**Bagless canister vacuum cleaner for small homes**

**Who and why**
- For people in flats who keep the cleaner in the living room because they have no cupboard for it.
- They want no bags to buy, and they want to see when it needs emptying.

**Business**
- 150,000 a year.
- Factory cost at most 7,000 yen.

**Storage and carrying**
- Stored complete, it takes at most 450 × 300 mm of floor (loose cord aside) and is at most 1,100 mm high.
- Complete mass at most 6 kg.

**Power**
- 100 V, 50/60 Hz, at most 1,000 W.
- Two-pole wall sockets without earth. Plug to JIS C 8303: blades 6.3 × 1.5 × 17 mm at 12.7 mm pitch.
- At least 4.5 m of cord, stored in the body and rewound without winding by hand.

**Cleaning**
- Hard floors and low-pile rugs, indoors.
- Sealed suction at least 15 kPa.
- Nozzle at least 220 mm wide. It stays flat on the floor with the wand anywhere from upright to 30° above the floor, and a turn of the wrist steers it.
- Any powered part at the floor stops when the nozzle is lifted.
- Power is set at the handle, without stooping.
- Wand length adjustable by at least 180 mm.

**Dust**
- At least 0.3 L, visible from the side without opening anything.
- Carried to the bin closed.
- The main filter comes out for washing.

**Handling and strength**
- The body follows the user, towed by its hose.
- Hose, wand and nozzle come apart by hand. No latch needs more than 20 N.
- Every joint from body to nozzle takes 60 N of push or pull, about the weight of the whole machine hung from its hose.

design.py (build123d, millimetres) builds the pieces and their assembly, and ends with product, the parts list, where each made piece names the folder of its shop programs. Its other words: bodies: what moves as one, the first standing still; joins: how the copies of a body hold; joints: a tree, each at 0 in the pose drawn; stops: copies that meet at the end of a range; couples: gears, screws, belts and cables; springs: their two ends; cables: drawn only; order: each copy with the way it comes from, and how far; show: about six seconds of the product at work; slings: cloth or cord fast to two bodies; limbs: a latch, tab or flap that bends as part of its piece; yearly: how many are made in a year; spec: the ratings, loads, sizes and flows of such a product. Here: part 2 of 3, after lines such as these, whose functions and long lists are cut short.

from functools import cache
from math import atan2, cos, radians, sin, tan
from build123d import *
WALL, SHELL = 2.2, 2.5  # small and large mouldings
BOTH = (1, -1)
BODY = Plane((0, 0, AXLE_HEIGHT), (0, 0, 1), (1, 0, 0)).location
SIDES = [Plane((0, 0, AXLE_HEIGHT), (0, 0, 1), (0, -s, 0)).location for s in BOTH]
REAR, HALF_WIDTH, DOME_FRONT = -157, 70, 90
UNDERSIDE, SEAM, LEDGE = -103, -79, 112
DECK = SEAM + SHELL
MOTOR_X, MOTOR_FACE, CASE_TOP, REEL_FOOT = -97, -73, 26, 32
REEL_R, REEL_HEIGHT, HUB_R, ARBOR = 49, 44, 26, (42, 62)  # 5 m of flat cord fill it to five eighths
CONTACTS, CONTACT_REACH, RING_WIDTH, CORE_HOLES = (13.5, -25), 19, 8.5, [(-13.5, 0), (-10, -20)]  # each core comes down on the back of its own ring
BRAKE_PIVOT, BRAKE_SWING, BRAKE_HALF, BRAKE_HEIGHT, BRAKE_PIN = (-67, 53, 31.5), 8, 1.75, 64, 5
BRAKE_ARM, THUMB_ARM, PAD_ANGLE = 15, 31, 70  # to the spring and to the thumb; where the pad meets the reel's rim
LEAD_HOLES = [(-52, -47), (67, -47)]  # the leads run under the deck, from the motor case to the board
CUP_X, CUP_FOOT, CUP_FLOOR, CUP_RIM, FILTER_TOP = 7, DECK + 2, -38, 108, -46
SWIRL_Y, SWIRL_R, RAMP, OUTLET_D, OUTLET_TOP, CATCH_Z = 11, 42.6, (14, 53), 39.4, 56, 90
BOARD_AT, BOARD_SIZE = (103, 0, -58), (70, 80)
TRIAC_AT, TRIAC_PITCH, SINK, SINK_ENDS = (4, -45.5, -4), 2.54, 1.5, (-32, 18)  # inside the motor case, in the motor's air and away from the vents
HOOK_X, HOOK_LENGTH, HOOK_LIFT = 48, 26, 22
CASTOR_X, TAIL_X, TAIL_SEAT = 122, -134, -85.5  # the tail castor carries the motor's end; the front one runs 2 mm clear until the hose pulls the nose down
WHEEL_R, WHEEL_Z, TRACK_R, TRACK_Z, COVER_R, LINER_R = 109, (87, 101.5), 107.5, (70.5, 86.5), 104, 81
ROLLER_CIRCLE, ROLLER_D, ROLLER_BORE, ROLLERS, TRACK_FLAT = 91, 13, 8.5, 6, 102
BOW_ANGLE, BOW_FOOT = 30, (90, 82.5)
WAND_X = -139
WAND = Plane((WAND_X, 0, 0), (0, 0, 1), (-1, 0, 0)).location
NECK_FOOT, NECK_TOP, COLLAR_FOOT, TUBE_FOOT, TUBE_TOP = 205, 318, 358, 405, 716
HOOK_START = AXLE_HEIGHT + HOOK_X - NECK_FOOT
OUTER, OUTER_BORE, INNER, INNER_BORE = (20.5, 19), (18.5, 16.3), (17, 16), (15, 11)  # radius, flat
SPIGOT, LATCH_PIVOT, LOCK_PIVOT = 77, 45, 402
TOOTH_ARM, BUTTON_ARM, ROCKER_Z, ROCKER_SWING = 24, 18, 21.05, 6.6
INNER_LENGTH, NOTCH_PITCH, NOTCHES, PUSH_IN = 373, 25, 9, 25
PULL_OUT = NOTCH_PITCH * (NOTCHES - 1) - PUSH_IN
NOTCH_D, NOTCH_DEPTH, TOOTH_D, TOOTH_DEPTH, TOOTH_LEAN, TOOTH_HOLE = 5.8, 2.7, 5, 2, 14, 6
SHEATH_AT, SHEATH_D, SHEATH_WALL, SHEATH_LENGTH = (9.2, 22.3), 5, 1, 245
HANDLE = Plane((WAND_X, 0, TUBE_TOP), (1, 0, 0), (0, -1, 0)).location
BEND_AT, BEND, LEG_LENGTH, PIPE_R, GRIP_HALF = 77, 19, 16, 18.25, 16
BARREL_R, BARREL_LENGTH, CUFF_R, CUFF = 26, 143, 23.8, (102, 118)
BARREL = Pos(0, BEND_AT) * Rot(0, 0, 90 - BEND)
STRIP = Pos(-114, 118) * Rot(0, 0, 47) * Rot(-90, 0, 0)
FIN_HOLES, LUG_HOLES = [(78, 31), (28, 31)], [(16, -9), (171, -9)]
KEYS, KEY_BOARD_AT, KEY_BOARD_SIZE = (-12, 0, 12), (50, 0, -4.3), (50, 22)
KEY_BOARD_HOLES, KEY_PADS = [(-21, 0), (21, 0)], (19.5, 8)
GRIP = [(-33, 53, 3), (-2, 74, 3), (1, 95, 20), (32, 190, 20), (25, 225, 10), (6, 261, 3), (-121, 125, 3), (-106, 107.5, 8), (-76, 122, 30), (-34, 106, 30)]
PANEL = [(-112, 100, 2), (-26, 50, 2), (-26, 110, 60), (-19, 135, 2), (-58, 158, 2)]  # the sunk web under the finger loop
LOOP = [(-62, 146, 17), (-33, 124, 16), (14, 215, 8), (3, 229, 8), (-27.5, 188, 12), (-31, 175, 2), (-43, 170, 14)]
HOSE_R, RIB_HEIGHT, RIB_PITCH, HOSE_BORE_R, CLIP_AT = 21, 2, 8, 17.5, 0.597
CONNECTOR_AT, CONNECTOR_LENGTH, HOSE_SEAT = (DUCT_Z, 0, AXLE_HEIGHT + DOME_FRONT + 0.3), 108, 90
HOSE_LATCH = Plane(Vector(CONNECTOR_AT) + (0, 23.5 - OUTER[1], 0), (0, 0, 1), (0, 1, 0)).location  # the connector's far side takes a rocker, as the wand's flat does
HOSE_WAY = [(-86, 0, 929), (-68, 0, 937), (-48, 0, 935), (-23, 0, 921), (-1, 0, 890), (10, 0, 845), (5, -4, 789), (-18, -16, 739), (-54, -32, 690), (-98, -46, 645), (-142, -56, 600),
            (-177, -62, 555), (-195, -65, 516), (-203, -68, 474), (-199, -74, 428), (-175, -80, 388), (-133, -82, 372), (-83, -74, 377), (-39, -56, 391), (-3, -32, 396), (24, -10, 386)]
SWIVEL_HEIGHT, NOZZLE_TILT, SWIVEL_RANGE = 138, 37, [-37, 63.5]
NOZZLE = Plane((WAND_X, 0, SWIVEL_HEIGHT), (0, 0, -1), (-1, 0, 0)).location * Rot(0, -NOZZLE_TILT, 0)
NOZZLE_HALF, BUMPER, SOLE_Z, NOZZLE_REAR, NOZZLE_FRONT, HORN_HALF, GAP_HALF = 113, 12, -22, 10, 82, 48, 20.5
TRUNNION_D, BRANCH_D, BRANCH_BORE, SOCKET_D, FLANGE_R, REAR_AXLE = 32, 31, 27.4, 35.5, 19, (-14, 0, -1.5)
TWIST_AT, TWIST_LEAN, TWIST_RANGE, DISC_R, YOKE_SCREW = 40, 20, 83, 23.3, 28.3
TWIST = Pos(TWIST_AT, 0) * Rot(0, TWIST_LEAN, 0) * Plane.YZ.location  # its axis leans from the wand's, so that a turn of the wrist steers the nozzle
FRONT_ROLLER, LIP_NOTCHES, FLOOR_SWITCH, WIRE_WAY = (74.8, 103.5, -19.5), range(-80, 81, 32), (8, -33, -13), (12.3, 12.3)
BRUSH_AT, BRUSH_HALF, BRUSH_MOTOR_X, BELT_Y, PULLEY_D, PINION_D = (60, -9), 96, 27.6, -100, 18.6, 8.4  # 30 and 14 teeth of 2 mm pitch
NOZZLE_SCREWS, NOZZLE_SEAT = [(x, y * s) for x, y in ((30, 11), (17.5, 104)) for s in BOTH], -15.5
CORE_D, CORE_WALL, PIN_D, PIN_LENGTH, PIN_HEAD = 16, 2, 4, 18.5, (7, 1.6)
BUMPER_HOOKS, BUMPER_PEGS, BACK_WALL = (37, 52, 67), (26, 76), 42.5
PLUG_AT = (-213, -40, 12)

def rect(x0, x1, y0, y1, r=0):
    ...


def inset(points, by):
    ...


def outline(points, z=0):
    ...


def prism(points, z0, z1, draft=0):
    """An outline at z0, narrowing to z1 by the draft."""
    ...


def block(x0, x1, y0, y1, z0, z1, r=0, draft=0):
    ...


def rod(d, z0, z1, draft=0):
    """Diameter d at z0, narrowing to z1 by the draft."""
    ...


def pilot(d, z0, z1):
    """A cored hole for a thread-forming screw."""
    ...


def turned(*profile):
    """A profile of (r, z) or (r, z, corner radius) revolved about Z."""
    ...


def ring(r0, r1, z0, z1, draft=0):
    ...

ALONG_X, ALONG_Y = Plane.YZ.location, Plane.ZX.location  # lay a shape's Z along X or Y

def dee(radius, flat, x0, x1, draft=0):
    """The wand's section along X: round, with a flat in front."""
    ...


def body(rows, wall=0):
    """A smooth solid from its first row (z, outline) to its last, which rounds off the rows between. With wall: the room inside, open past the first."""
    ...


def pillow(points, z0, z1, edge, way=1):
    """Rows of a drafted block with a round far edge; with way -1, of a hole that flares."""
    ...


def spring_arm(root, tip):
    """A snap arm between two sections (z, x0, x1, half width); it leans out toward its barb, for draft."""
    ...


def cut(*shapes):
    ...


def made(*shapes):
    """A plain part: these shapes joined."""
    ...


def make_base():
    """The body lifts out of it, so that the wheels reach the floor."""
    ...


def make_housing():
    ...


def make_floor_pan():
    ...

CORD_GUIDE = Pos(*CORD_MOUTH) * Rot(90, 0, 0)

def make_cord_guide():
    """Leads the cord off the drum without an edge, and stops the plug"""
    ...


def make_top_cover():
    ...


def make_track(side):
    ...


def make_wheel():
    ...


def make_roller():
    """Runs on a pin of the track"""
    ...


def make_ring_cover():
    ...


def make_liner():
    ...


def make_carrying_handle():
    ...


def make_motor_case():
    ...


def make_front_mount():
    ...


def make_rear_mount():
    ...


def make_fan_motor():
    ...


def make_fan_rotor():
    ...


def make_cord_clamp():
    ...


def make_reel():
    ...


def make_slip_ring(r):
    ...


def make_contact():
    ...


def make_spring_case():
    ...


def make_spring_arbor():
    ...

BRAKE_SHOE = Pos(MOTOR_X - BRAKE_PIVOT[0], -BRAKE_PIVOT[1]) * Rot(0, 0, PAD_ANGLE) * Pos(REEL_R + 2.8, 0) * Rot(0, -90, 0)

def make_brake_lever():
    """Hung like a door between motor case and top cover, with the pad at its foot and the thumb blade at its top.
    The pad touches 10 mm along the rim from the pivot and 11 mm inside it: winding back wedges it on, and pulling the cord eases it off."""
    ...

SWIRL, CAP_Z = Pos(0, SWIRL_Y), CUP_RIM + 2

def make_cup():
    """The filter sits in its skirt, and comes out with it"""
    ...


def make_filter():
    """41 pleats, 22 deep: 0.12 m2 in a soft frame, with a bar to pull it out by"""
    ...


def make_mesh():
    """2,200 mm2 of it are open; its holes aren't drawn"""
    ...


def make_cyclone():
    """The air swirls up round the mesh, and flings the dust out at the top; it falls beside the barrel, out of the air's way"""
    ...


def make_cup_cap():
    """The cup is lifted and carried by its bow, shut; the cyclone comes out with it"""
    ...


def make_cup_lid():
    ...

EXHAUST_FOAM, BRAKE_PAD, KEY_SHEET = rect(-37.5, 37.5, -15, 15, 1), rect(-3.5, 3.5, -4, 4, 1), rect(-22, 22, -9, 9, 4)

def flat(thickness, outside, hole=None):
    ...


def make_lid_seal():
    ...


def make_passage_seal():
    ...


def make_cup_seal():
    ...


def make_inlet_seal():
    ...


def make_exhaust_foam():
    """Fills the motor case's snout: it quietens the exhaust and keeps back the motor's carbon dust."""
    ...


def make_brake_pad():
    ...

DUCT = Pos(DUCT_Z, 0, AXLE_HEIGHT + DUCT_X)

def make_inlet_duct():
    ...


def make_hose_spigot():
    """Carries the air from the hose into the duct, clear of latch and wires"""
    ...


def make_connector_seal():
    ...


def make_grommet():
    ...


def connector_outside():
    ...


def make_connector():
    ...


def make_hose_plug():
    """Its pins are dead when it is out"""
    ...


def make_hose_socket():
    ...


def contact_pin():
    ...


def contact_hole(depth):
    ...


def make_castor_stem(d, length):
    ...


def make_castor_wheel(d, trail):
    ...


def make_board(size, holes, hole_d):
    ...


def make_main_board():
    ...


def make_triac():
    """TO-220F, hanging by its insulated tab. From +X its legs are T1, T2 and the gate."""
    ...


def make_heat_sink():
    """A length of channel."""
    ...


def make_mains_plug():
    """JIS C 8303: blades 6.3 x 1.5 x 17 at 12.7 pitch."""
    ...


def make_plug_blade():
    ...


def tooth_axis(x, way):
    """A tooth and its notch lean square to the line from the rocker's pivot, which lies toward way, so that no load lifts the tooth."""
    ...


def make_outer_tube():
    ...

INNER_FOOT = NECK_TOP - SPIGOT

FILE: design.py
NOTCH_PLACES = [tooth_axis(SPIGOT - LATCH_PIVOT - TOOTH_ARM, 1), *(tooth_axis(LOCK_PIVOT + TOOTH_ARM - PUSH_IN - INNER_FOOT + k * NOTCH_PITCH, -1) for k in range(NOTCHES))]

def make_inner_tube():
    with BuildPart() as tube:
        add(dee(*INNER, 0, INNER_LENGTH))
        cut(dee(*INNER_BORE, 0, INNER_LENGTH))
        with Locations(NOTCH_PLACES):
            cut(turned((0, -NOTCH_DEPTH - NOTCH_D / 2 / tan(radians(59))), (NOTCH_D / 2, -NOTCH_DEPTH), (NOTCH_D / 2, 4), (0, 4)))
    return tube.part


def make_end_sleeve():
    """Meets the collar when the wand is at its longest"""
    return made(ring(INNER[0] + 0.03, OUTER_BORE[0] - 0.25, 0, 10, 0.7) & block(-20, 20, -20, 12, 0, 10, draft=1))


def make_tube_seal():
    """Shuts the round gap between the tubes, and steadies them while the lock is pressed; it is hidden, and the 0.3 slit between their flats stays open"""
    return made(ring(INNER[0], INNER[0] + 2, 0, 12) & block(-20, 20, -20, INNER[1], 0, 12))


def collar_outside(grow=0):
    seat = TUBE_FOOT - COLLAR_FOOT
    return ALONG_X * turned((0, 0), (27.5 + grow, 0), (27.5 + grow, seat - 6), (22.7 + grow, seat + 5), (22.7 + grow, seat + 11), (0, seat + 11)) & block(-1, 70, -40, 40, -40, OUTER[1] + grow)


def make_collar():
    seat = TUBE_FOOT - COLLAR_FOOT
    with BuildPart() as collar:
        add([collar_outside(), block(8, 20, -1, 1, -26, -29.5, 0.5, 1)])
        cut(dee(INNER[0] + 0.7, INNER[1] + 0.7, 0, seat, 0.5), ALONG_X * rod(2 * OUTER[0] + 0.3, seat + 12, seat, 0.5), block(seat, 70, -12, 12, 16.8, 20))
        cut(ALONG_X * turned((19.4, 0), (25.3, 0), (24.9, seat - 6.5), (22.8, seat - 2), (19.8, seat - 2)) & ALONG_X * (block(-40, 40, -40, 16.6, 0, seat, draft=0.5) - block(-15, 15, 0, 20, 0, seat, draft=-0.5)))
    return collar.part


def make_neck():
    top, seat = NECK_TOP - NECK_FOOT, INNER_FOOT - NECK_FOOT
    pan = WAND_X - UNDERSIDE
    with BuildPart() as neck:
        add([dee(*OUTER, seat - 2, top), ALONG_X * rod(2 * OUTER[0], seat - 2, 0, 0.5)])
        webs = [(-2, 2, -19, pan - 4, 0), *((6.4 * s, 8.6 * s, -17.5, pan + 1.5, 0) for s in BOTH)]
        for *section, short in (*webs, (-9, 9, pan + 2.7, pan + 0.1, 0), (-9, 9, pan - SHELL - 0.1, pan - 6, 6)):  # parking hook: three webs, pad and head
            add(ALONG_X * block(*section, HOOK_START + HOOK_LENGTH, HOOK_START + short, draft=0.5))
        cut(dee(INNER[0] + 0.85, INNER[1] + 0.85, top, seat, 0.5), ALONG_X * rod(30, 0, seat), ALONG_X * rod(SOCKET_D + 0.7, 0, seat - SHELL, 0.5))
        cut(Pos(top - LATCH_PIVOT - TOOTH_ARM, 0) * rod(TOOTH_HOLE + 1.6, 15, 20))
    return neck.part


def make_rocker():
    """Pressing the button lifts the tooth out of its notch."""
    with BuildPart() as rocker:
        add([ALONG_Y * prism([(1, -TOOTH_ARM - 4.6, 0), (1.8, -TOOTH_ARM - 4.6, 0), (3.6, 1 - TOOTH_ARM, 0), (3.6, BUTTON_ARM, 0), (1, BUTTON_ARM, 0)], -4, 4), ALONG_Y * rod(4, -6.2, 6.2)])
        add([block(-2, 2, -4, 4, 0, 1), block(-TOOTH_ARM, -6, -2.2, 2.2, 1, OUTER[1] - ROCKER_Z)])  # the keel stiffens the bar, and rests on the tube
        add(Pos(0, 0, -ROCKER_Z) * tooth_axis(-TOOTH_ARM, 1) * rod(TOOTH_D, -4, 9) & block(-40, 0, -4, 4, INNER[1] - TOOTH_DEPTH - ROCKER_Z, 1.5))
        with Locations((BUTTON_ARM, 0)):
            add(body(pillow(rect(-8, 8, -5.5, 5.5, 3), 1, 16, 2)))
            cut(block(-5.8, 5.8, -3.5, 3.5, 1, 14, 2, 1))
    return rocker.part


def cover_rows(x0, x1, half, top, foot=12):
    return pillow(rect(x0, x1, -half, half, 1.5), foot, top, 5)


def rocker_seat(pivot, way, shells):
    """In a cover: the forks that hold a rocker's pivot, and its button's hole."""
    for rows in shells:
        add([block(pivot - 7.5, pivot + 7.5, 4.2 * s, 6.3 * s, 34, OUTER[1] + 0.2, draft=0.5) & body(rows, 1) for s in BOTH])
    with Locations((pivot, 0)):
        cut(Pos(0, 0, ROCKER_Z) * ALONG_Y * rod(4.3, -6.5, 6.5), block(-2.15, 2.15, -6.5, 6.5, OUTER[1], ROCKER_Z))
        cut(block((BUTTON_ARM - 8.4) * way, (BUTTON_ARM + 9.8) * way, -5.9, 5.9, 40, 25.5, 3, 0.5))


def pin_notch(x, half=5):
    """Lets a plug's pins or a cable through a cover's end wall."""
    return block(x - 4, x + 4, -half, half, 8, 24.5, draft=1)


CHANNEL_LENGTH = TUBE_TOP - COLLAR_FOOT
CHANNEL = [cover_rows(30, CHANNEL_LENGTH, 15, 30), cover_rows(0, 56, 17.5, 33.5), pillow(rect(CHANNEL_LENGTH - 43, CHANNEL_LENGTH - 11, -10, 10, 5), 24, 34, 4)]
NECK_COVER = [cover_rows(36, NECK_TOP - NECK_FOOT, 15, 30), cover_rows(-24, 50, 11, 25.5)]
TERMINAL_COVER = [cover_rows(0.3, 80, 15, 29.5, 9)]
CONNECTOR_COVER = [cover_rows(0.3, 100, 13, 30)]


def hollow(shells):
    add([body(rows) for rows in shells])
    cut(*(body(rows, 2) for rows in shells))


def channel_seats():
    """The room of tube and collar, and the notches for the plug's pins and the sheath."""
    y, z = SHEATH_AT
    return dee(OUTER[0] + 0.03, OUTER[1] + 0.03, -1, CHANNEL_LENGTH + 1), collar_outside(0.03), pin_notch(CHANNEL_LENGTH), block(-1, 5, y - 2.9, y + 2.9, 12, z + 2.8, draft=0.5)


def make_channel():
    with BuildPart() as channel:
        hollow(CHANNEL)
        add([block(42, 50, -1.3, 1.3, 32.5, 42), block(41, 51, -7.4, 7.4, 41, 43.6, 1, 1)])  # the hose clip's eye slides over this T
        rocker_seat(LOCK_PIVOT - COLLAR_FOOT, -1, CHANNEL[1:2])
        rocker_seat(CHANNEL_LENGTH - LATCH_PIVOT, 1, CHANNEL[::2])
        cut(*channel_seats())
    return channel.part


def below_yoke(over=0):
    """All that lies under the yoke's top, or so far over it, in the neck's axes."""
    return Pos(SWIVEL_HEIGHT - NECK_FOOT, 0) * TWIST * block(-40, 40, -40, 40, -30, 7.9 + over)


def neck_cover_seats():
    top, round_end = NECK_TOP - NECK_FOOT, INNER_FOOT - NECK_FOOT - 1.9
    return (dee(OUTER[0] + 0.03, OUTER[1] + 0.03, 30, top + 1), ALONG_X * rod(2 * OUTER[0] + 0.06, -0.1, round_end), Pos(SWIVEL_HEIGHT - NECK_FOOT, 0) * neck_pipe_outside(0.05),
            pin_notch(top), block(-18, -7, -3, 3, 12, 19, draft=1))


def make_neck_cover():
    """It runs down on to the yoke, and shuts the wires in."""
    with BuildPart() as cover:
        add([body(rows) for rows in NECK_COVER])
        cut(*(body(rows, 2) - below_yoke(2) for rows in NECK_COVER), below_yoke())
        rocker_seat(NECK_TOP - NECK_FOOT - LATCH_PIVOT, 1, NECK_COVER[:1])
        cut(*neck_cover_seats())
    return cover.part


def connector_cover_seats():
    return Pos(0, 0, 0.03) * HOSE_LATCH.inverse() * Pos(*CONNECTOR_AT) * connector_outside(), pin_notch(0, 9)


def make_connector_cover():
    """Over the hose's latch, wires and plug"""
    with BuildPart() as cover:
        hollow(CONNECTOR_COVER)
        rocker_seat(LATCH_PIVOT, 1, CONNECTOR_COVER)
        cut(*connector_cover_seats())
    return cover.part


def slanted_end():
    """What the handle's foot takes from the terminal cover."""
    (x0, y0, _), (x1, y1, _) = GRIP[:2]
    return ALONG_Y * prism([(-x1, y1 - 0.2, 0), (-x0, y0 - 0.2, 0), (-x0, 100, 0), (-x1, 100, 0)], -20, 20)


def make_terminal_cover():
    with BuildPart() as cover:
        hollow(TERMINAL_COVER)
        add(block(15.5, 18.5, -6, 6, 29, 33, 1, 1))  # thumb rib
        cut(dee(PIPE_R + 0.03, INNER[1] + 0.03, -1, 90), pin_notch(0), slanted_end())
    return cover.part


def make_wand_socket():
    """Carries the brush motor's current across a joint of the wand. It sits on the side of the supply, so that bare pins are dead"""
    with BuildPart() as socket:
        add(block(4, 13.5, -4.5, 12.2, INNER[1] + 0.03, 25.3))
        cut(Pos(0, *SHEATH_AT) * ALONG_X * rod(SHEATH_D + 0.06, 7, 14), *(Pos(4, y, SHEATH_AT[1]) * ALONG_X * contact_hole(8) for y in (-2.5, 2.5)))
    return socket.part


def make_wand_plug():
    return made(block(-13, -4, -6, 6, OUTER[1] + 0.03, 25.3), *(Pos(-4, y, SHEATH_AT[1]) * ALONG_X * contact_pin() for y in (-2.5, 2.5)))


def make_sheath():
    return flat(SHEATH_LENGTH, SHEATH_D, SHEATH_D - 2 * SHEATH_WALL)


# ---- Handle and hose

LEG = Pos(BEND_AT, 0) * Rot(0, BEND, 0)  # the pipe's short leg, in the wand's axes
MITRE = Plane(Pos(BEND_AT, 0) * Rot(0, BEND / 2, 0) * ALONG_X)


def elbow(straight, leg):
    return straight.split(MITRE, Keep.BOTTOM) + (LEG * leg).split(MITRE, Keep.TOP)


def pipe_bores():
    """From the spigot and from the short leg; each narrows so that its core comes out straight"""
    outer_side = LEG * ALONG_X * ring(16.2, 30, -4, 40) & block(0, 120, -40, 40, 0, 40)
    return (dee(16.4, 12.5, -SPIGOT, BEND_AT + 25, 0.6) - outer_side,
            LEG * ALONG_X * rod(29.2, LEG_LENGTH + 1, 0, 4) & block(0, 120, -40, 40, -40, 2))


def make_handle_pipe():
    with BuildPart() as pipe:
        add(elbow(ALONG_X * rod(2 * PIPE_R, -SPIGOT, BEND_AT + 9), ALONG_X * rod(2 * PIPE_R, -9, LEG_LENGTH)))
        cut(block(-SPIGOT, 120, -20, 20, INNER[1], 20))
        for shoulder in (turned((17, 0), (OUTER[0], 0), (OUTER[0], 5), (17, 11)), turned((17, 43.5), (21.5, 44, 0.8), (21.5, 46, 0.8), (17, 46.5))):
            add(ALONG_X * shoulder & block(-1, 50, -30, 30, -30, 8.8))
        add(block(26, 29, -3, 3, -17, -21.5, 1, 1))
        cut(*pipe_bores())
        cut(Pos(-LATCH_PIVOT - TOOTH_ARM, 0) * rod(NOTCH_D + 1, INNER[1] - TOOTH_DEPTH - 0.2, 20))
    return pipe.part


MOUTH = Pos(BARREL_LENGTH, 0) * Rot(0, 0, -10) * block(0, 60, -70, 70, -70, 70)  # the slant of the barrel's top
WIRE_SLOT = block(CUFF[1] - 6, 160, 22, 30, -2, 2)  # from the swivel cuff into the handle


def barrel_outside(grow=0):
    profile = [(0, 3.5), (21, 3.5), (21.5, 8), (BARREL_R, 12, 6), (BARREL_R, 127), (28.5, 131, 3), (28.5, 160), (0, 160)]
    return ALONG_X * turned(*[(p[0] and p[0] + grow, *p[1:]) for p in profile]) - Pos(grow, 0) * MOUTH


def make_barrel():
    with BuildPart() as barrel:
        add(barrel_outside())
        cut(ALONG_X * turned((0, 0), (PIPE_R + 0.2, 0), (PIPE_R + 0.05, LEG_LENGTH), (20.2, LEG_LENGTH), (20.4, 12), (22.9, 14), (CUFF_R + 0.03, CUFF[0]), (CUFF_R + 0.28, 129), (26.2, 133), (26.5, 160), (0, 160)))
        for x, y in FIN_HOLES:
            add(block(x - 5, x + 5, BARREL_R - 1.5, y + 4.2, -1.5, 1.5, 1.4))
            cut(Pos(x, y) * rod(3.2, -2, 2))
        cut(WIRE_SLOT)
    return barrel.part


GRIP_SCREWS = [tuple((BARREL * Pos(x, y)).position)[:2] for x, y in FIN_HOLES] + [tuple((STRIP * Pos(x, 0, z)).position)[:2] for x, z in LUG_HOLES]
GRIP_SCREW_SIDES, GRIP_SEAT = (1, -1, -1, -1), 9.5
DIMPLES, DIMPLE_RUN = 36, (0.62, 0.5)  # the run: its start and length, as shares of the loop


@cache
def grip_body(wall=0):
    """The near half of the handle round its finger loop, or with wall the room in it."""
    hole = [(z - wall * (k > 1), inset(points, -wall)) for k, (z, points) in enumerate(pillow(LOOP, -1, GRIP_HALF + 0.3, 7, -1))]
    return body(pillow(GRIP, 0, GRIP_HALF, 7), wall) - body(hole)


STRIP_SEAT = STRIP * Rot(1, 0, 0) * block(-20, 210, -30, 30, 0, 30)


def grip_seats():
    """The room of barrel and pipe, and a notch for the wires to the wand."""
    return BARREL * barrel_outside(0.15), ALONG_Y * rod(2 * PIPE_R + 0.3, 50, BEND_AT + 10), block(-25, -17, 55, 70, -1, 3)


def dimples():
    """Two staggered rows on the finger side of the loop."""
    for row, out in enumerate((2.6, 5.2)):
        rim = outline(inset(LOOP, -out))
        for k in range(DIMPLES):
            spot = rim @ ((DIMPLE_RUN[0] + DIMPLE_RUN[1] * (k + row / 2) / DIMPLES) % 1)
            point, normal = max(grip_body().find_intersection_points(Axis(spot, (0, 0, 1))), key=lambda hit: hit[0].Z)
            yield Pos(point + normal * 2.2) * Solid.make_sphere(2.5)


def make_handle_shell(side):
    with BuildPart() as shell:
        add(grip_body())
        cut(grip_body(2))
        for (x, y), head in zip(GRIP_SCREWS, GRIP_SCREW_SIDES):
            add(Pos(x, y) * rod(8.4 if head == side else 6, 1.5, GRIP_HALF, -1) & grip_body(1))
            cut(*(Pos(x, y) * hole for hole in ((rod(3.3, 0, GRIP_SEAT, 0.5), rod(6, GRIP_SEAT, GRIP_HALF + 1, -1)) if head == side else (pilot(2.9, 0, 12),))))
        cut(STRIP_SEAT, *grip_seats(), prism(PANEL, GRIP_HALF + 0.1, GRIP_HALF - 0.6, 60))
        cut(*dimples())
    return shell.part if side > 0 else mirror(shell.part, Plane.XY)

TOP_STRIP = [pillow(rect(-2, 170, -15.6, 15.6, 6), 0, 7, 4), [(z, rect(x0, x1, -y, y, 6)) for z, x0, x1, y in ((0, 66, 183, 16), (5, 76, 182.8, 15.8), (14, 86, 181.5, 15), (14, 100, 172, 7))]]


def make_top_strip():
    x0, _, under = KEY_BOARD_AT
    with BuildPart() as strip:
        hollow(TOP_STRIP)
        for (x, z), roof in zip(LUG_HOLES, (6, 12.5)):
            add(block(x - 4.6, x + 4.6, -1.5, 1.5, roof, z - 4.2, draft=0.5))
            cut(Pos(x, 0, z) * ALONG_Y * rod(3.2, -2, 2))
        with Locations([(x0 + x, y) for x, y in KEY_BOARD_HOLES]):
            add(rod(5, 6, under + 1.6, 1))
            cut(pilot(2.2, under + 1.6, 5))
        with Locations([(x0 + x, 0) for x in KEYS]):
            cut(rod(8, 4, 8))
    return strip.part


def make_key_board():
    return make_board(KEY_BOARD_SIZE, KEY_BOARD_HOLES, 2.4)


def make_key_sheet():
    return flat(1, KEY_SHEET)


def make_key_switch():
    return made(block(-3, 3, -3, 3, 0, 3.5) - rod(3.6, 1.5, 3.5))


def make_key_plunger():
    return made(rod(3.5, 1.75, 9.5))


@cache
def hose_path():
    along, seat = HANDLE * BARREL, Vector(CONNECTOR_AT) + (0, 0, HOSE_SEAT)
    start, bend, mouth = (along * Pos(CUFF[0], 0)).position, (along * Pos(CUFF[1], 0)).position, seat + (0, 0, CONNECTOR_LENGTH - HOSE_SEAT - 2)
    return start, Edge.make_spline([bend, *HOSE_WAY, mouth], [(bend - start).normalized(), (0, 0, -1)], scale=False), seat


def make_hose():
    start, path, end = hose_path()
    ribs = round(path.length / RIB_PITCH)
    places = [(start, path % 0), *((path @ (k / ribs / 2), path % (k / ribs / 2)) for k in range(2 * ribs + 1)), (end, path % 1)]
    hoop = lambda k, r: Edge.make_circle(r, Plane(places[k][0], Vector(0, 1, 0) - places[k][1] * places[k][1].Y, places[k][1]))
    root = HOSE_R - RIB_HEIGHT
    faces = [Shell.make_loft([Wire([hoop(k + j, r)]) for j, r in enumerate((root, HOSE_R, root))]).face() for k in range(1, 2 * ribs, 2)]
    hoops = [hoop(-2, root), hoop(-2, HOSE_R), hoop(-1, HOSE_R), hoop(-1, HOSE_BORE_R), *(hoop(k, HOSE_BORE_R) for k in range(2 * ribs + 1, 0, -2)), hoop(0, HOSE_BORE_R), hoop(0, HOSE_R), hoop(1, HOSE_R), hoop(1, root)]
    return Solid(Shell(faces + [Face.make_surface_from_curves(a, b) for a, b in zip(hoops, hoops[1:])]))


def make_swivel_cuff():
    """The fixed half of the hose's swivel, with its four sliding contacts inside"""
    seat, top = CUFF
    return made(turned((19.5, seat - 26), (CUFF_R - 0.3, seat - 26), (CUFF_R - 0.02, seat), (CUFF_R + 0.12, top), (HOSE_R + 0.03, top), (HOSE_R + 0.03, top - 1.5), (22.4, top - 1.5), (22.4, seat - 2.1), (19.5, seat - 2.1)))


def make_cuff_ring():
    seat, top = CUFF
    return made(turned((HOSE_BORE_R, seat - 26), (19.4, seat - 26), (19.4, seat - 2), (22.3, seat - 2), (22.3, top - 1.6), (HOSE_R + 0.03, top - 1.6), (HOSE_R + 0.03, seat), (HOSE_BORE_R, seat)))


CLIP_SLOT = block(HOSE_R + 5, 40, -4, 4, -12, 6, draft=1)


def make_hose_clip():
    with BuildPart() as clip:
        for s in BOTH:
            add([ring(HOSE_R + 0.2, HOSE_R + 2.4, 0, 10 * s, 1), block(HOSE_R + 1, HOSE_R + 8.5, -10, 10, 0, 11.5 * s, 1.5, 1)])
            add(Rot(0, 0, -95) * block(HOSE_R + 1, HOSE_R + 4, -4, 4, 0, 11 * s, 1, 1))
        for s in BOTH:
            cut(block(HOSE_R + 2.6, HOSE_R + 6.5, -8, 8, 12 * s, 0, draft=1), block(-30, 0, -17, 17, 12 * s, 0, draft=1))  # eye for the wand's peg, and the mouth
        cut(CLIP_SLOT)
    return clip.part


# ---- Nozzle

NOZZLE_PLAN = rect(NOZZLE_REAR, NOZZLE_FRONT, -NOZZLE_HALF, NOZZLE_HALF, 1.5)
HORN_PLAN = rect(-22.5, 56, -HORN_HALF, HORN_HALF, 4)
HOOD = [[(z, rect(x0, x1, -y, y, 1.5)) for z, x0, x1, y in ((0, NOZZLE_REAR, NOZZLE_FRONT, NOZZLE_HALF), (11, 10.3, 81.6, 112.7), (16, 11, 70, 112.6), (22, 12, 44, 112.4), (22, 24, 34, 111.5))],
        [(z, rect(x0, x1, -y, y, r)) for z, x0, x1, y, r in ((0, -22.5, 76, HORN_HALF, 4), (8, -22.2, 74, 47.8, 4), (25, -20.5, 50, 47.3, 6), (25, -2, 22, 38, 6))]]
SOLE = [pillow(NOZZLE_PLAN, 0, SOLE_Z, 4), pillow(HORN_PLAN, 0, SOLE_Z + 0.3, 11)]


def neck_gap(grow=0):
    """Where the swivel comes out of the cover, between the air's passage and the wires'."""
    return block(-40, 20.3 + grow, -GAP_HALF - grow, GAP_HALF + grow, -1, 30, 1 + grow, -0.5)


def round_seats():
    """Of the swivel and of the rear wheels' pins, which lie below the parting."""
    x, _, z = REAR_AXLE
    pins = [Pos(x, 0, z) * ALONG_Y * rod(4.3, 41 * s, 52 * s) + block(x - 2.15, x + 2.15, 41 * s, 52 * s, z, 0) for s in BOTH]
    return [ALONG_Y * rod(TRUNNION_D + 0.4, -26, 26), *pins]


def motor_can(play=0):
    return rod(28 + play, -play, 38 + play) & block(-20, 20, -12 - play / 2, 12 + play / 2, -1, 40)


MOTOR_SEAT = Pos(BRUSH_MOTOR_X, -54) * Rot(90, 0, 0)


def nozzle_ribs(shells, way):
    """What cover and sole share: the walls of brush chamber, belt and air passage, the wheels' bearings and the motor's cradle."""
    (x, z), axle = BRUSH_AT, REAR_AXLE[0]
    walls = [wall for s in BOTH for wall in ((BACK_WALL, BACK_WALL + 1.8, (HORN_HALF - 2) * s, (BRUSH_HALF - 0.5) * s), (BACK_WALL, NOZZLE_FRONT, (BRUSH_HALF - 1) * s, (BRUSH_HALF + 0.8) * s),
                                             (NOZZLE_REAR + 1, BACK_WALL + 1, (HORN_HALF - 2.3) * s, (HORN_HALF - 0.5) * s))]
    cradle = [(NOZZLE_REAR + 1, BACK_WALL + 1, y, y + 3) for y in (-93.5, -55.5)]
    add(made(*(block(*wall, 0, 30 * way, draft=-0.5) for wall in walls + cradle)) & body(shells[0], 1) - block(x - 10.9, x + 10.9, -99, 99, -30, z + 10.9, draft=-0.5 * way))
    add([block(20.5, 22.3, 1 - HORN_HALF, -GAP_HALF - 0.5, 0, 30 * way, draft=-0.5) & body(rows, 1) for rows in shells])  # keeps the air out of the wires' side
    add([block(-24, axle + 4.5, 41.5 * s, 43.3 * s, 0, 30 * way, draft=-0.5) & body(shells[1], 1) for s in BOTH])
    add([Pos(axle, 0) * ALONG_Y * rod(11, (HORN_HALF - 1.5) * s, (HORN_HALF + 1.7) * s) & block(-30, 0, -60, 60, 0, 10 * way) for s in BOTH])
    cut(*round_seats(), MOTOR_SEAT * motor_can(0.2), MOTOR_SEAT * rod(21, -2.5, 41))


def vents():
    return [block(5, NOZZLE_REAR + 5, y * s, (y + 2.4) * s, 25, 8, draft=0.5) for y in (66, 71, 76, 81) for s in BOTH]


def hook_notches():
    return [block(x - half, x + half, 109.8 * s, 115 * s, -1, 4.6, draft=1) for places, half in ((BUMPER_HOOKS, 4.6), (BUMPER_PEGS, 1.3)) for x in places for s in BOTH]


def wire_notch():
    """From the floor switch to the brush motor"""
    return block(14, 18, -49, -44, -1, 2.4, draft=1)


ROLLER_SEATS = [Pos(FRONT_ROLLER[0], FRONT_ROLLER[1] * s + 4.3 * side, FRONT_ROLLER[2]) for s in BOTH for side in BOTH]


def fender(s, d=50, inside=HORN_HALF - 1.8):
    """The hood over a rear wheel; with a smaller d, the room under it."""
    return Pos(*REAR_AXLE) * ALONG_Y * rod(d, 40 * s, 60 * s) & block(REAR_AXLE[0] - 5.5, NOZZLE_REAR + 1.5, inside * s, (HORN_HALF + 8) * s, 0, 30, draft=0.6)


def make_nozzle_cover():
    x, z = BRUSH_AT
    with BuildPart() as cover:
        add([body(rows) for rows in HOOD])
        cut(*((body(rows, WALL) & prism(inset(rows[0][1], WALL + 0.02), -1, 30, 1)) - neck_gap(WALL) for rows in HOOD), neck_gap())
        add([fender(s) - fender(s, 46, HORN_HALF + 1.7) for s in BOTH])
        nozzle_ribs(HOOD, 1)
        for at in NOZZLE_SCREWS:
            add(Pos(*at) * rod(6, 0, 30, -0.5) & body(HOOD[abs(at[1]) < HORN_HALF], 1))
            cut(Pos(*at) * pilot(2.9, 0, 15))
        add([block(x - 1.2, x + 1.2, 105 * s, 109.5 * s, z + 4, 17.2, draft=-0.5) for s in BOTH])  # hold the bushes down
        add([seat * block(-1.2, 1.2, -0.9, 0.9, 1.4, 40, draft=-0.5) & (body(HOOD[0], 1) + block(60, 80, -110, 110, -30, 0)) for seat in ROLLER_SEATS])  # and the front rollers
        add(Pos(*FLOOR_SWITCH) * block(-0.9, 0.9, -3, 3, 9.55, 36.5, draft=-0.5))  # and the floor switch
        webs = (x, 108, NOZZLE_HALF), (FRONT_ROLLER[0], BRUSH_HALF, 99.5)  # tie those posts to the walls
        add([block(wx - 1.1, wx + 1.1, y0 * s, y1 * s, 0, 30, draft=-0.5) & body(HOOD[0], 1) for wx, y0, y1 in webs for s in BOTH])
        cut(*hook_notches(), *vents(), wire_notch())
    return cover.part


def neck_rest():
    """The notch in the sole that stops the swivel when the wand lies flat."""
    return ALONG_X * rod(BRANCH_D + 0.1, -40, 0)


def lip_notches():
    """They let crumbs in under the front lip"""
    return [block(BRUSH_AT[0] + 11, 90, y - 8, y + 8, SOLE_Z - 1, SOLE_Z + 3.5, draft=3) for y in LIP_NOTCHES]


def make_nozzle_sole():
    x, z = BRUSH_AT
    with BuildPart() as sole:
        add([body(rows) for rows in SOLE])
        cut(*(body(rows, WALL) for rows in SOLE))
        trough = rect(-40, 20.3, -GAP_HALF, GAP_HALF, 1)
        add((prism(inset(trough, -2), 0, SOLE_Z, -0.5) - prism(trough, 0, SOLE_Z, 0.5)) & body(SOLE[1], 1))
        nozzle_ribs(SOLE, -1)
        cut(neck_rest(), block(x - 12.5, x + 12.5, 1.4 - BRUSH_HALF, BRUSH_HALF - 1.4, SOLE_Z - 1, SOLE_Z + 4, 3))  # and the mouth
        add([block(NOZZLE_REAR, sx, sy - 3.6, sy + 3.6, SOLE_Z + 1.5, NOZZLE_SEAT + 2, draft=1) & body(SOLE[0], 1) for sx, sy in NOZZLE_SCREWS[2:]])  # tie the end bosses to the wall
        with Locations(*NOZZLE_SCREWS):
            add([rod(9.6, SOLE_Z + 1.5, NOZZLE_SEAT + 2, 1), rod(7, NOZZLE_SEAT, 0, 1)])
            cut(rod(6.2, SOLE_Z - 1, NOZZLE_SEAT, 1), rod(3.5, 0, NOZZLE_SEAT, 0.5))
        for s in BOTH:
            add(block(x - 6.5, x + 6.5, 105.2 * s, 109 * s, SOLE_Z + 1.5, z + 2, draft=0.5))  # the bush's saddle
            cut(Pos(x, 0, z) * ALONG_Y * rod(8, 104 * s, 110 * s), block(x - 4.05, x + 4.05, 104 * s, 110 * s, 0, z))
        with Locations(*ROLLER_SEATS):
            add(block(-3.2, 3.2, -1, 1, -1.2, 3.5, draft=0.5))
            cut(ALONG_Y * rod(2.7, -1.3, 1.3), block(-1.35, 1.35, -1.3, 1.3, 0, 4))
        cut(*(Pos(FRONT_ROLLER[0], FRONT_ROLLER[1] * s) * block(-4.3, 4.3, -3.2, 3.2, SOLE_Z - 1, SOLE_Z + 8) for s in BOTH), *lip_notches())
        with Locations(FLOOR_SWITCH):  # its pocket, and the slot for its roller
            add([block(-12, 13, 2.5 * s, 5 * s, -7.5, 6, draft=0.5) for s in BOTH])
            cut(block(-10.15, 10.15, -3.35, 3.35, 7, 0, draft=0.5), block(-12, 1, -2.3, 2.3, -10, -5))
    return sole.part


BUMPER_ROWS = pillow([(9, -19, 7), (83, -19, 5), (83, 11, 9), (48, 21, 40), (9, 24, 9)], 0, BUMPER, 7)


def bumper_slots():
    return [block(x - 4.8, x + 4.8, 4.1, 6.7, BUMPER + 1, BUMPER - 3, draft=1) for x in BUMPER_HOOKS]


def make_bumper(side):
    """X and Y are the nozzle's X and Z. Each hook is formed through the slot above it."""
    with BuildPart() as bumper:
        hollow([BUMPER_ROWS])
        cut(*bumper_slots())
        add([block(x - 1.2, x + 1.2, -0.05, 4.65, BUMPER - 1, -2.5, draft=0.5) for x in BUMPER_PEGS])
        with Locations([(x, 0) for x in BUMPER_HOOKS]):
            add(Rot(0, 0, 90) * spring_arm((BUMPER - 1, 2.4, 4.1, 4.3), (-6, 2.7, 4.3, 4.1)))
            add(ALONG_X * prism([(3.5, -6, 0), (4.2, -6, 0), (5.4, -3, 0), (5.4, -2.4, 0), (3.5, -2.4, 0)], -3.9, 3.9))
    return bumper.part if side > 0 else mirror(bumper.part, Plane.XY)


def twist_disc(s):
    """Two of these face each other in the yoke; the wires lie in a slack loop round their hubs"""
    return TWIST * turned(*[(r, z * s) for r, z in ((0, 0.7), (17, 0.7), (17, 3.1), (DISC_R, 3.6), (DISC_R, 5.4), (0, 7.4))])


def swivel_bores():
    """The air turns into the near trunnion; the far one is walled off, and carries the wires"""
    wet = ALONG_X * prism([(-30, -20, 0), (14, -20, 0), (14, 5.5, 0), (-0.5, 20, 0), (-30, 20, 0)], -20, 20)
    dry = ALONG_X * prism([(16, -20, 0), (30, -20, 0), (30, 20, 0), (2, 20, 0), (16, 6, 0)], -20, 20)
    return (ALONG_X * rod(BRANCH_BORE, TWIST_AT + 10, 0, 0.5), Pos(0, *WIRE_WAY) * ALONG_X * rod(3.8, TWIST_AT + 10, 3, 0.5),
            ALONG_Y * rod(28.4, 25, 5, 0.5) & dry, ALONG_Y * rod(28.4, -25, 15, 0.5) & wet)


def make_swivel():
    """A hollow tee that tilts in the nozzle."""
    r = BRANCH_D / 2
    with BuildPart() as swivel:
        add(ALONG_Y * turned((0, -25), *((r, y * s) for s in (-1, 1) for r, y in ((TRUNNION_D / 2, 25), (TRUNNION_D / 2, 18), (FLANGE_R, 18), (FLANGE_R, 16.5), (17.5, 15.7))[::-s]), (0, 25)))
        add([ALONG_X * rod(BRANCH_D, 0, 60), ALONG_X * prism([(2, 2, 0), (r - 0.15, 2, 0), (r - 0.3, r - 0.3, 2.8), (2, r - 0.15, 0)], 0, 60)])
        cut(TWIST * block(-40, 40, -40, 40, -4.5, 40))
        add([twist_disc(-1), TWIST * block(-16, 0.3 - DISC_R, -1.25, 1.25, -4, -1.2)])  # the rib stops the twist
        cut(*swivel_bores())
    return swivel.part


NECK_PIPE_TOP, NECK_PIPE_STEP = INNER_FOOT - SHELL - SWIVEL_HEIGHT - 0.2, NECK_FOOT - SWIVEL_HEIGHT - 1


def neck_pipe_outside(grow=0):
    return ALONG_X * turned((0, 30), (BRANCH_D / 2 + grow, 30), (BRANCH_D / 2 + grow, NECK_PIPE_STEP - 4), (SOCKET_D / 2 + grow, NECK_PIPE_STEP), (SOCKET_D / 2 + grow, NECK_PIPE_TOP - 0.18), (15.7, NECK_PIPE_TOP), (0, NECK_PIPE_TOP))


def neck_pipe_bores():
    """For the air, and for the wires through its disc"""
    r = BRANCH_BORE / 2
    return ALONG_X * turned((0, 30), (r - 0.3, 30), (r, NECK_PIPE_STEP - 4), (15.5, NECK_PIPE_STEP), (15.8, NECK_PIPE_TOP), (0, NECK_PIPE_TOP)), block(30, TWIST_AT + 14, -2.5, 2.5, 15.9, 18.3)


def make_neck_pipe():
    with BuildPart() as pipe:
        add(neck_pipe_outside())
        cut(TWIST * block(-40, 40, -40, 40, -40, 4.5))
        add([twist_disc(1), TWIST * block(-2.8, 2.8, 0.3 - DISC_R, -12, 5, 7.6)])  # the tab keys the yoke
        cut(*neck_pipe_bores())
    return pipe.part


def make_yoke():
    """Half of the ring that holds the two discs together."""
    lip = [(DISC_R + 0.2, 5.55), (DISC_R - 1.8, 5.7), (DISC_R - 1.8, 7.8), (DISC_R + 2.2, 7.6, 1)]
    with BuildPart() as yoke:
        add(turned(*lip, *[(r, -z, *edge) for r, z, *edge in lip[::-1]]) & block(-40, 40, 0, 40, -10, 10))
        add([Pos(YOKE_SCREW * s, 0) * ALONG_Y * block(-3, 3, -3.8 * s, 2.6 * s, 0, thick, 1, 1) for s, thick in zip(BOTH, (2, 5.5))])
        cut(Pos(YOKE_SCREW, 0) * ALONG_Y * rod(2.4, 0, 2), Pos(-YOKE_SCREW, 0) * ALONG_Y * pilot(2.2, 0, 5.5))
        add(block(-1.3, 1.3, 21, DISC_R + 1, -3.2, -1))  # meets the swivel's rib
        cut(block(-3, 3, 20, DISC_R + 0.3, 5.5, 8))  # for the wires in front, and for the tab behind
    return yoke.part


FELT_RING, TWIST_FELT = (2 * FLANGE_R, TRUNNION_D - 1), (34, 29.5)


def make_felt_ring():
    return flat(3.5, *FELT_RING)


def make_twist_felt():
    return flat(2, *TWIST_FELT)


def make_front_roller():
    """With the rear wheels it keeps the sole 1.5 mm off the floor"""
    half = [(0, 5.3), (1.2, 5.3), (1.25, 0.8), (2.65, 0.8), (2.7, 3), (3.95, 3)]
    return made(turned(*half, (4, 0), *[(r, -z) for r, z in half[::-1]]))


def make_floor_switch():
    """Stops the brush when the nozzle is lifted"""
    return made(block(-10, 10, -3.2, 3.2, 0, 9.5), *(block(x - 1, x + 1, -0.3, 0.3, 9.5, 13) for x in (-8, 8)))


SWITCH_HINGE = (7, 0, -0.6)


def make_switch_lever():
    return made(ALONG_Y * rod(1.2, -2, 2), Rot(0, -32, 0) * block(-17.7, 0, -1.5, 1.5, -0.2, 0.2), Pos(-15, 0, -9.4) * ALONG_Y * rod(5, -1.8, 1.8))


def make_rear_wheel():
    with BuildPart() as wheel:
        add(turned((0, 12), (20.5, 12, 1), (20.6, 9.5), (-SOLE_Z - 0.15, 9, 0.5), (-SOLE_Z, 0), (-SOLE_Z - 2, 0), (-SOLE_Z - 2.3, 7), (18.5, 9.8), (4.3, 9.8), (4.1, 0), (2.3, 0), (1.97, 3.3), (1.97, 10.5), (0, 10.5)))
    return wheel.part


def make_wheel_pin():
    r, head, high = PIN_D / 2, PIN_HEAD[0] / 2, PIN_HEAD[1]
    return made(turned((0, -high), (head, -high, 0.4), (head, 0), (r, 0), (r, PIN_LENGTH, 0.4), (0, PIN_LENGTH)))


# Brush and its drive

def make_brush_core():
    """An extruded tube with four dovetail rails; the hubs keep the bristle strips in them."""
    with BuildPart() as core:
        with BuildSketch():
            Circle(CORE_D / 2)
            with PolarLocations(0, 4):
                Polygon((7, -3), (9.9, -3), (9.9, -1.25), (8.2, -1.9), (8.2, 1.9), (9.9, 1.25), (9.9, 3), (7, 3), align=None)
            Circle(CORE_D / 2 - CORE_WALL, mode=Mode.SUBTRACT)
        extrude(amount=BRUSH_HALF, both=True)
    return core.part


def make_bristles():
    return made(prism([(8.23, -1.85, 0), (9.9, -1.2, 0), (9.9, 1.2, 0), (8.23, 1.85, 0)], 0.05 - BRUSH_HALF, BRUSH_HALF - 0.05), block(9, 15, -1.2, 1.2, 2 - BRUSH_HALF, BRUSH_HALF - 2))


HUB_BORE = 3.95


def make_brush_hub():
    """Its rim is a 30-tooth pulley for a 2 mm (2GT) belt: 18.6 across, grooves 0.76 deep."""
    with BuildPart() as hub:
        add([rod(CORE_D - 2 * CORE_WALL - 0.05, 0, -10, 0.7), rod(21, 0, 1), rod(PULLEY_D + 0.06, 1, 8, 0.7), rod(7, 8, 8.7)])
        with PolarLocations(PULLEY_D / 2 - 0.16, 30):
            cut(rod(1.2, 1, 8, -0.7))
        cut(rod(HUB_BORE, -10, 9), ring(3.8, 7, 8, 2, 1))
    return hub.part


def make_brush_motor():
    return made(motor_can() - rod(2.4, 28, 38), *(block(x - 1, x + 1, -0.3, 0.3, -3, 0) for x in (-8, 8)))


def make_pinion():
    return made(rod(2.3, 28, 43), rod(PINION_D, 42.5, 49.5), *(rod(PINION_D + 3, z, z + 0.8) for z in (42.3, 48.9)))


def make_belt():
    wheels = [((BRUSH_MOTOR_X, 0), PINION_D / 2), (BRUSH_AT, PULLEY_D / 2)]
    with BuildPart() as belt:
        for more, mode in ((1, Mode.ADD), (0, Mode.SUBTRACT)):
            with BuildSketch():
                with BuildLine():
                    for centre, r in wheels:
                        CenterArc(centre, r + more, 0, 360)
                make_hull()
            extrude(amount=2.5, both=True, mode=mode)
    return belt.part


# ---- Standard parts

def make_screw(d, length):
    head, height = 1.9 * d, 0.83 * d
    return made(turned((0, -length), (0.1 * d, -length), (d / 2, 0.8 * d - length), (d / 2, 0), (head / 2, 0), (head / 2, 0.55 * height), (0.33 * head, height), (0, height))
                .cut(*(Rot(0, 0, a) * block(-0.4 * d, 0.4 * d, -0.1 * d, 0.1 * d, height / 2, height) for a in (0, 90))))


def make_spring(outer, wire, length):
    return made(ring(outer / 2 - wire, outer / 2, 0, length))


LATCH_SPRING, BRAKE_SPRING = (6, 0.6, ROCKER_Z + 14 - OUTER[1]), (6.6, 0.6, 16.75)  # outside, wire, fitted length

# Where the sub-assemblies lie
MOTOR, CUP_AXIS, BRAKE = BODY * Pos(MOTOR_X, 0), BODY * Pos(CUP_X, 0), BODY * Pos(*BRAKE_PIVOT)

TRIAC = MOTOR * Pos(*TRIAC_AT) * Rot(0, 0, 90) * Pos(0, 0, -SINK)
YOKE, SWITCH = WAND * Pos(SWIVEL_HEIGHT, 0) * TWIST, NOZZLE * Pos(*FLOOR_SWITCH)
KEY_BOARD, BRUSH, PLUG = HANDLE * STRIP * Pos(*KEY_BOARD_AT), NOZZLE * Pos(BRUSH_AT[0], 0, BRUSH_AT[1]), Pos(*PLUG_AT) * ALONG_X
ROCKER_PLACES = [WAND * Pos(x, 0, ROCKER_Z) * Rot(0, 0, turn) for x, turn in ((NECK_TOP - LATCH_PIVOT, 0), (LOCK_PIVOT, 180), (TUBE_TOP - LATCH_PIVOT, 0))] + [HOSE_LATCH * Pos(LATCH_PIVOT, 0, ROCKER_Z)]
CLIP = Plane(hose_path()[1] @ CLIP_AT, (hose_path()[1] % CLIP_AT).cross(Vector(0.6, -0.8, 0)), -(hose_path()[1] % CLIP_AT)).location

if __name__ == "__main__":
    flip, outward = Rot(180, 0, 0), [Rot(-90 * s, 0, 0) for s in BOTH]
    polar = lambda r, count: [Rot(0, 0, 360 * k / count) * Pos(r, 0) for k in range(count)]
    reel, strip, connector = MOTOR * Pos(0, 0, REEL_FOOT), HANDLE * STRIP, Pos(*CONNECTOR_AT)
    wheel, roller, ring_cover, liner, rocker = make_wheel(), make_roller(), make_ring_cover(), make_liner(), make_rocker()
    screw, small_screw, tiny_screw = make_screw(3.5, 13), make_screw(2.9, 9.5), make_screw(2.2, 6.5)
    long_screw, nozzle_screw, contact, front_roller, yoke = make_screw(2.9, 19), make_screw(2.9, 25), make_contact(), make_front_roller(), make_yoke()
    wand_plug, wand_socket, latch_spring, bristles, hub = make_wand_plug(), make_wand_socket(), make_spring(*LATCH_SPRING), make_bristles(), make_brush_hub()
    rear_wheel, wheel_pin, felt, key_switch, plunger = make_rear_wheel(), make_wheel_pin(), make_felt_ring(), make_key_switch(), make_key_plunger()
    blade, bush, dowel = make_plug_blade(), made(ring(2.02, 4, 0, 5)), made(rod(4, 0, 20))

    assembly = Compound(children=[
        Pos() * make_base(),  # Base-1
        BODY * make_housing(),  # Housing-1
        BODY * make_floor_pan(),  # Floor pan-1
        BODY * make_top_cover(),  # Top cover-1
        BODY * CORD_GUIDE * make_cord_guide(),  # Cord guide-1
        BODY * Pos(0, 0, SEAM - 3) * make_passage_seal(),  # Passage seal-1
        SIDES[0] * make_track(1),  # Near track-1
        SIDES[1] * make_track(-1),  # Far track-1
        *[side * wheel for side in SIDES],  # Wheel
        *[side * place * Pos(0, 0, WHEEL_Z[0]) * roller for side in SIDES for place in polar(ROLLER_CIRCLE, ROLLERS)],  # Roller
        *[side * ring_cover for side in SIDES],  # Ring cover
        *[side * liner for side in SIDES],  # Liner
        BODY * Rot(0, -BOW_ANGLE, 0) * make_carrying_handle(),  # Carrying handle-1
        BODY * Pos(CASTOR_X, 0, SEAM) * make_castor_stem(6, 13),  # Castor stem-1
        BODY * Pos(CASTOR_X, 0, SEAM) * make_castor_wheel(20, 7),  # Castor wheel-1
        BODY * Pos(TAIL_X, 0, TAIL_SEAT) * make_castor_stem(4, 7),  # Tail castor stem-1
        BODY * Pos(TAIL_X, 0, TAIL_SEAT) * make_castor_wheel(15, 4),  # Tail castor wheel-1
        MOTOR * Pos(0, 0, DECK) * make_front_mount(),  # Front mount-1
        MOTOR * Pos(0, 0, MOTOR_FACE) * make_fan_motor(),  # Fan motor-1
        MOTOR * Pos(0, 0, MOTOR_FACE) * make_fan_rotor(),  # Fan rotor-1
        MOTOR * Pos(0, 0, CASE_TOP - WALL - 10.5) * make_rear_mount(),  # Rear mount-1
        BODY * make_motor_case(),  # Motor case-1
        BODY * Pos(REAR + SHELL, 0, 0) * Rot(0, -1.25, 0) * Pos(0, 0, -16.5) * ALONG_X * make_exhaust_foam(),  # Exhaust foam-1
        reel * make_reel(),  # Reel-1
        reel * make_cord_clamp(),  # Cord clamp-1
        reel * Pos(0, 0, -0.5) * make_slip_ring(abs(CONTACTS[0])),  # Inner slip ring-1
        reel * Pos(0, 0, -0.5) * make_slip_ring(abs(CONTACTS[1])),  # Outer slip ring-1
        *[MOTOR * Pos(CONTACT_REACH, r, CASE_TOP) * Rot(0, 0, 180) * contact for r in CONTACTS],  # Contact
        MOTOR * Pos(0, 0, ARBOR[0]) * make_spring_case(),  # Reel spring-1
        MOTOR * Pos(0, 0, ARBOR[0]) * make_spring_arbor(),  # Spring arbor-1
        BRAKE * make_brake_lever(),  # Brake lever-1
        BRAKE * BRAKE_SHOE * make_brake_pad(),  # Brake pad-1
        BRAKE * Pos(BRAKE_ARM, -BRAKE_HALF) * outward[1] * make_spring(*BRAKE_SPRING),  # Brake spring-1
        MOTOR * Pos(0, 0, ARBOR[1]) * made(ring(2.15, 10, 0, 1)),  # Washer-1
        BODY * Pos(*BOARD_AT) * make_main_board(),  # Main board-1
        TRIAC * make_triac(),  # Triac-1
        TRIAC * make_heat_sink(),  # Heat sink-1
        CUP_AXIS * make_filter(),  # Filter-1
        CUP_AXIS * make_cup(),  # Dust cup-1
        CUP_AXIS * Pos(0, 0, DECK) * make_cup_seal(),  # Cup seal-1
        CUP_AXIS * SWIRL * Pos(0, 0, OUTLET_TOP) * make_mesh(),  # Mesh filter-1
        CUP_AXIS * SWIRL * make_cyclone(),  # Cyclone-1
        CUP_AXIS * make_cup_cap(),  # Cup cap-1
        BODY * make_cup_lid(),  # Cup lid-1
        CUP_AXIS * Pos(0, 0, CUP_RIM - 1) * make_lid_seal(),  # Lid seal-1
        DUCT * make_inlet_duct(),  # Inlet duct-1
        DUCT * Pos(0, 0, -5) * make_inlet_seal(),  # Inlet seal-1
        BODY * Pos(*LEAD_HOLES[0], DECK) * make_grommet(),  # Grommet-1
        connector * make_connector(),  # Hose connector-1
        connector * make_hose_spigot(),  # Hose spigot-1
        connector * make_connector_seal(),  # Connector seal-1
        HOSE_LATCH * make_connector_cover(),  # Connector cover-1
        HOSE_LATCH * make_hose_plug(),  # Hose plug-1
        HOSE_LATCH * make_hose_socket(),  # Hose socket-1
        PLUG * make_mains_plug(),  # Mains plug-1
        *[PLUG * Pos(0, 6.35 * s) * blade for s in BOTH],  # Plug blade
        Pos() * make_hose(),  # Hose-1
        CLIP * make_hose_clip(),  # Hose clip-1
        HANDLE * BARREL * make_barrel(),  # Barrel-1
        HANDLE * BARREL * ALONG_X * make_swivel_cuff(),  # Swivel cuff-1
        HANDLE * BARREL * ALONG_X * make_cuff_ring(),  # Cuff ring-1
        WAND * Pos(TUBE_TOP, 0) * make_handle_pipe(),  # Handle pipe-1
        WAND * Pos(TUBE_TOP, 0) * make_terminal_cover(),  # Terminal cover-1
        HANDLE * make_handle_shell(1),  # Near handle shell-1
        HANDLE * make_handle_shell(-1),  # Far handle shell-1
        strip * make_top_strip(),  # Top strip-1
        KEY_BOARD * make_key_board(),  # Key board-1
        *[KEY_BOARD * Pos(x, 0, 1.6) * key_switch for x in KEYS],  # Key switch
        *[KEY_BOARD * Pos(x, 0, 1.6) * plunger for x in KEYS],  # Key plunger
        strip * Pos(KEY_BOARD_AT[0], 0, 7) * make_key_sheet(),  # Key sheet-1
        WAND * Pos(TUBE_FOOT, 0) * make_outer_tube(),  # Outer tube-1
        WAND * Pos(COLLAR_FOOT, 0) * make_collar(),  # Collar-1
        WAND * Pos(COLLAR_FOOT, 0) * make_channel(),  # Channel-1
        WAND * Pos(INNER_FOOT, 0) * make_inner_tube(),  # Inner tube-1
        WAND * Pos(TUBE_FOOT + PULL_OUT, 0) * ALONG_X * make_end_sleeve(),  # End sleeve-1
        WAND * Pos(TUBE_FOOT + PULL_OUT + 10, 0) * ALONG_X * make_tube_seal(),  # Tube seal-1
        WAND * Pos(NECK_TOP + 7, *SHEATH_AT) * ALONG_X * make_sheath(),  # Wire sheath-1
        *[WAND * Pos(x, 0) * wand_plug for x in (NECK_TOP, TUBE_TOP)],  # Wand plug
        *[WAND * Pos(x, 0) * wand_socket for x in (NECK_TOP, TUBE_TOP)],  # Wand socket
        *[place * rocker for place in ROCKER_PLACES[:2]],  # Rocker
        *[place * rocker for place in ROCKER_PLACES[2:]],  # Grey rocker
        *[place * Pos(BUTTON_ARM, 0, OUTER[1] - ROCKER_Z) * latch_spring for place in ROCKER_PLACES],  # Latch spring
        WAND * Pos(NECK_FOOT, 0) * make_neck(),  # Neck-1
        WAND * Pos(NECK_FOOT, 0) * make_neck_cover(),  # Neck cover-1
        WAND * Pos(SWIVEL_HEIGHT, 0) * make_swivel(),  # Swivel-1
        WAND * Pos(SWIVEL_HEIGHT, 0) * make_neck_pipe(),  # Neck pipe-1
        YOKE * Pos(0, 0, -1) * make_twist_felt(),  # Twist felt-1
        *[YOKE * place * yoke for place in polar(0, 2)],  # Yoke
        *[NOZZLE * out * Pos(0, 0, 18) * felt for out in outward],  # Felt ring
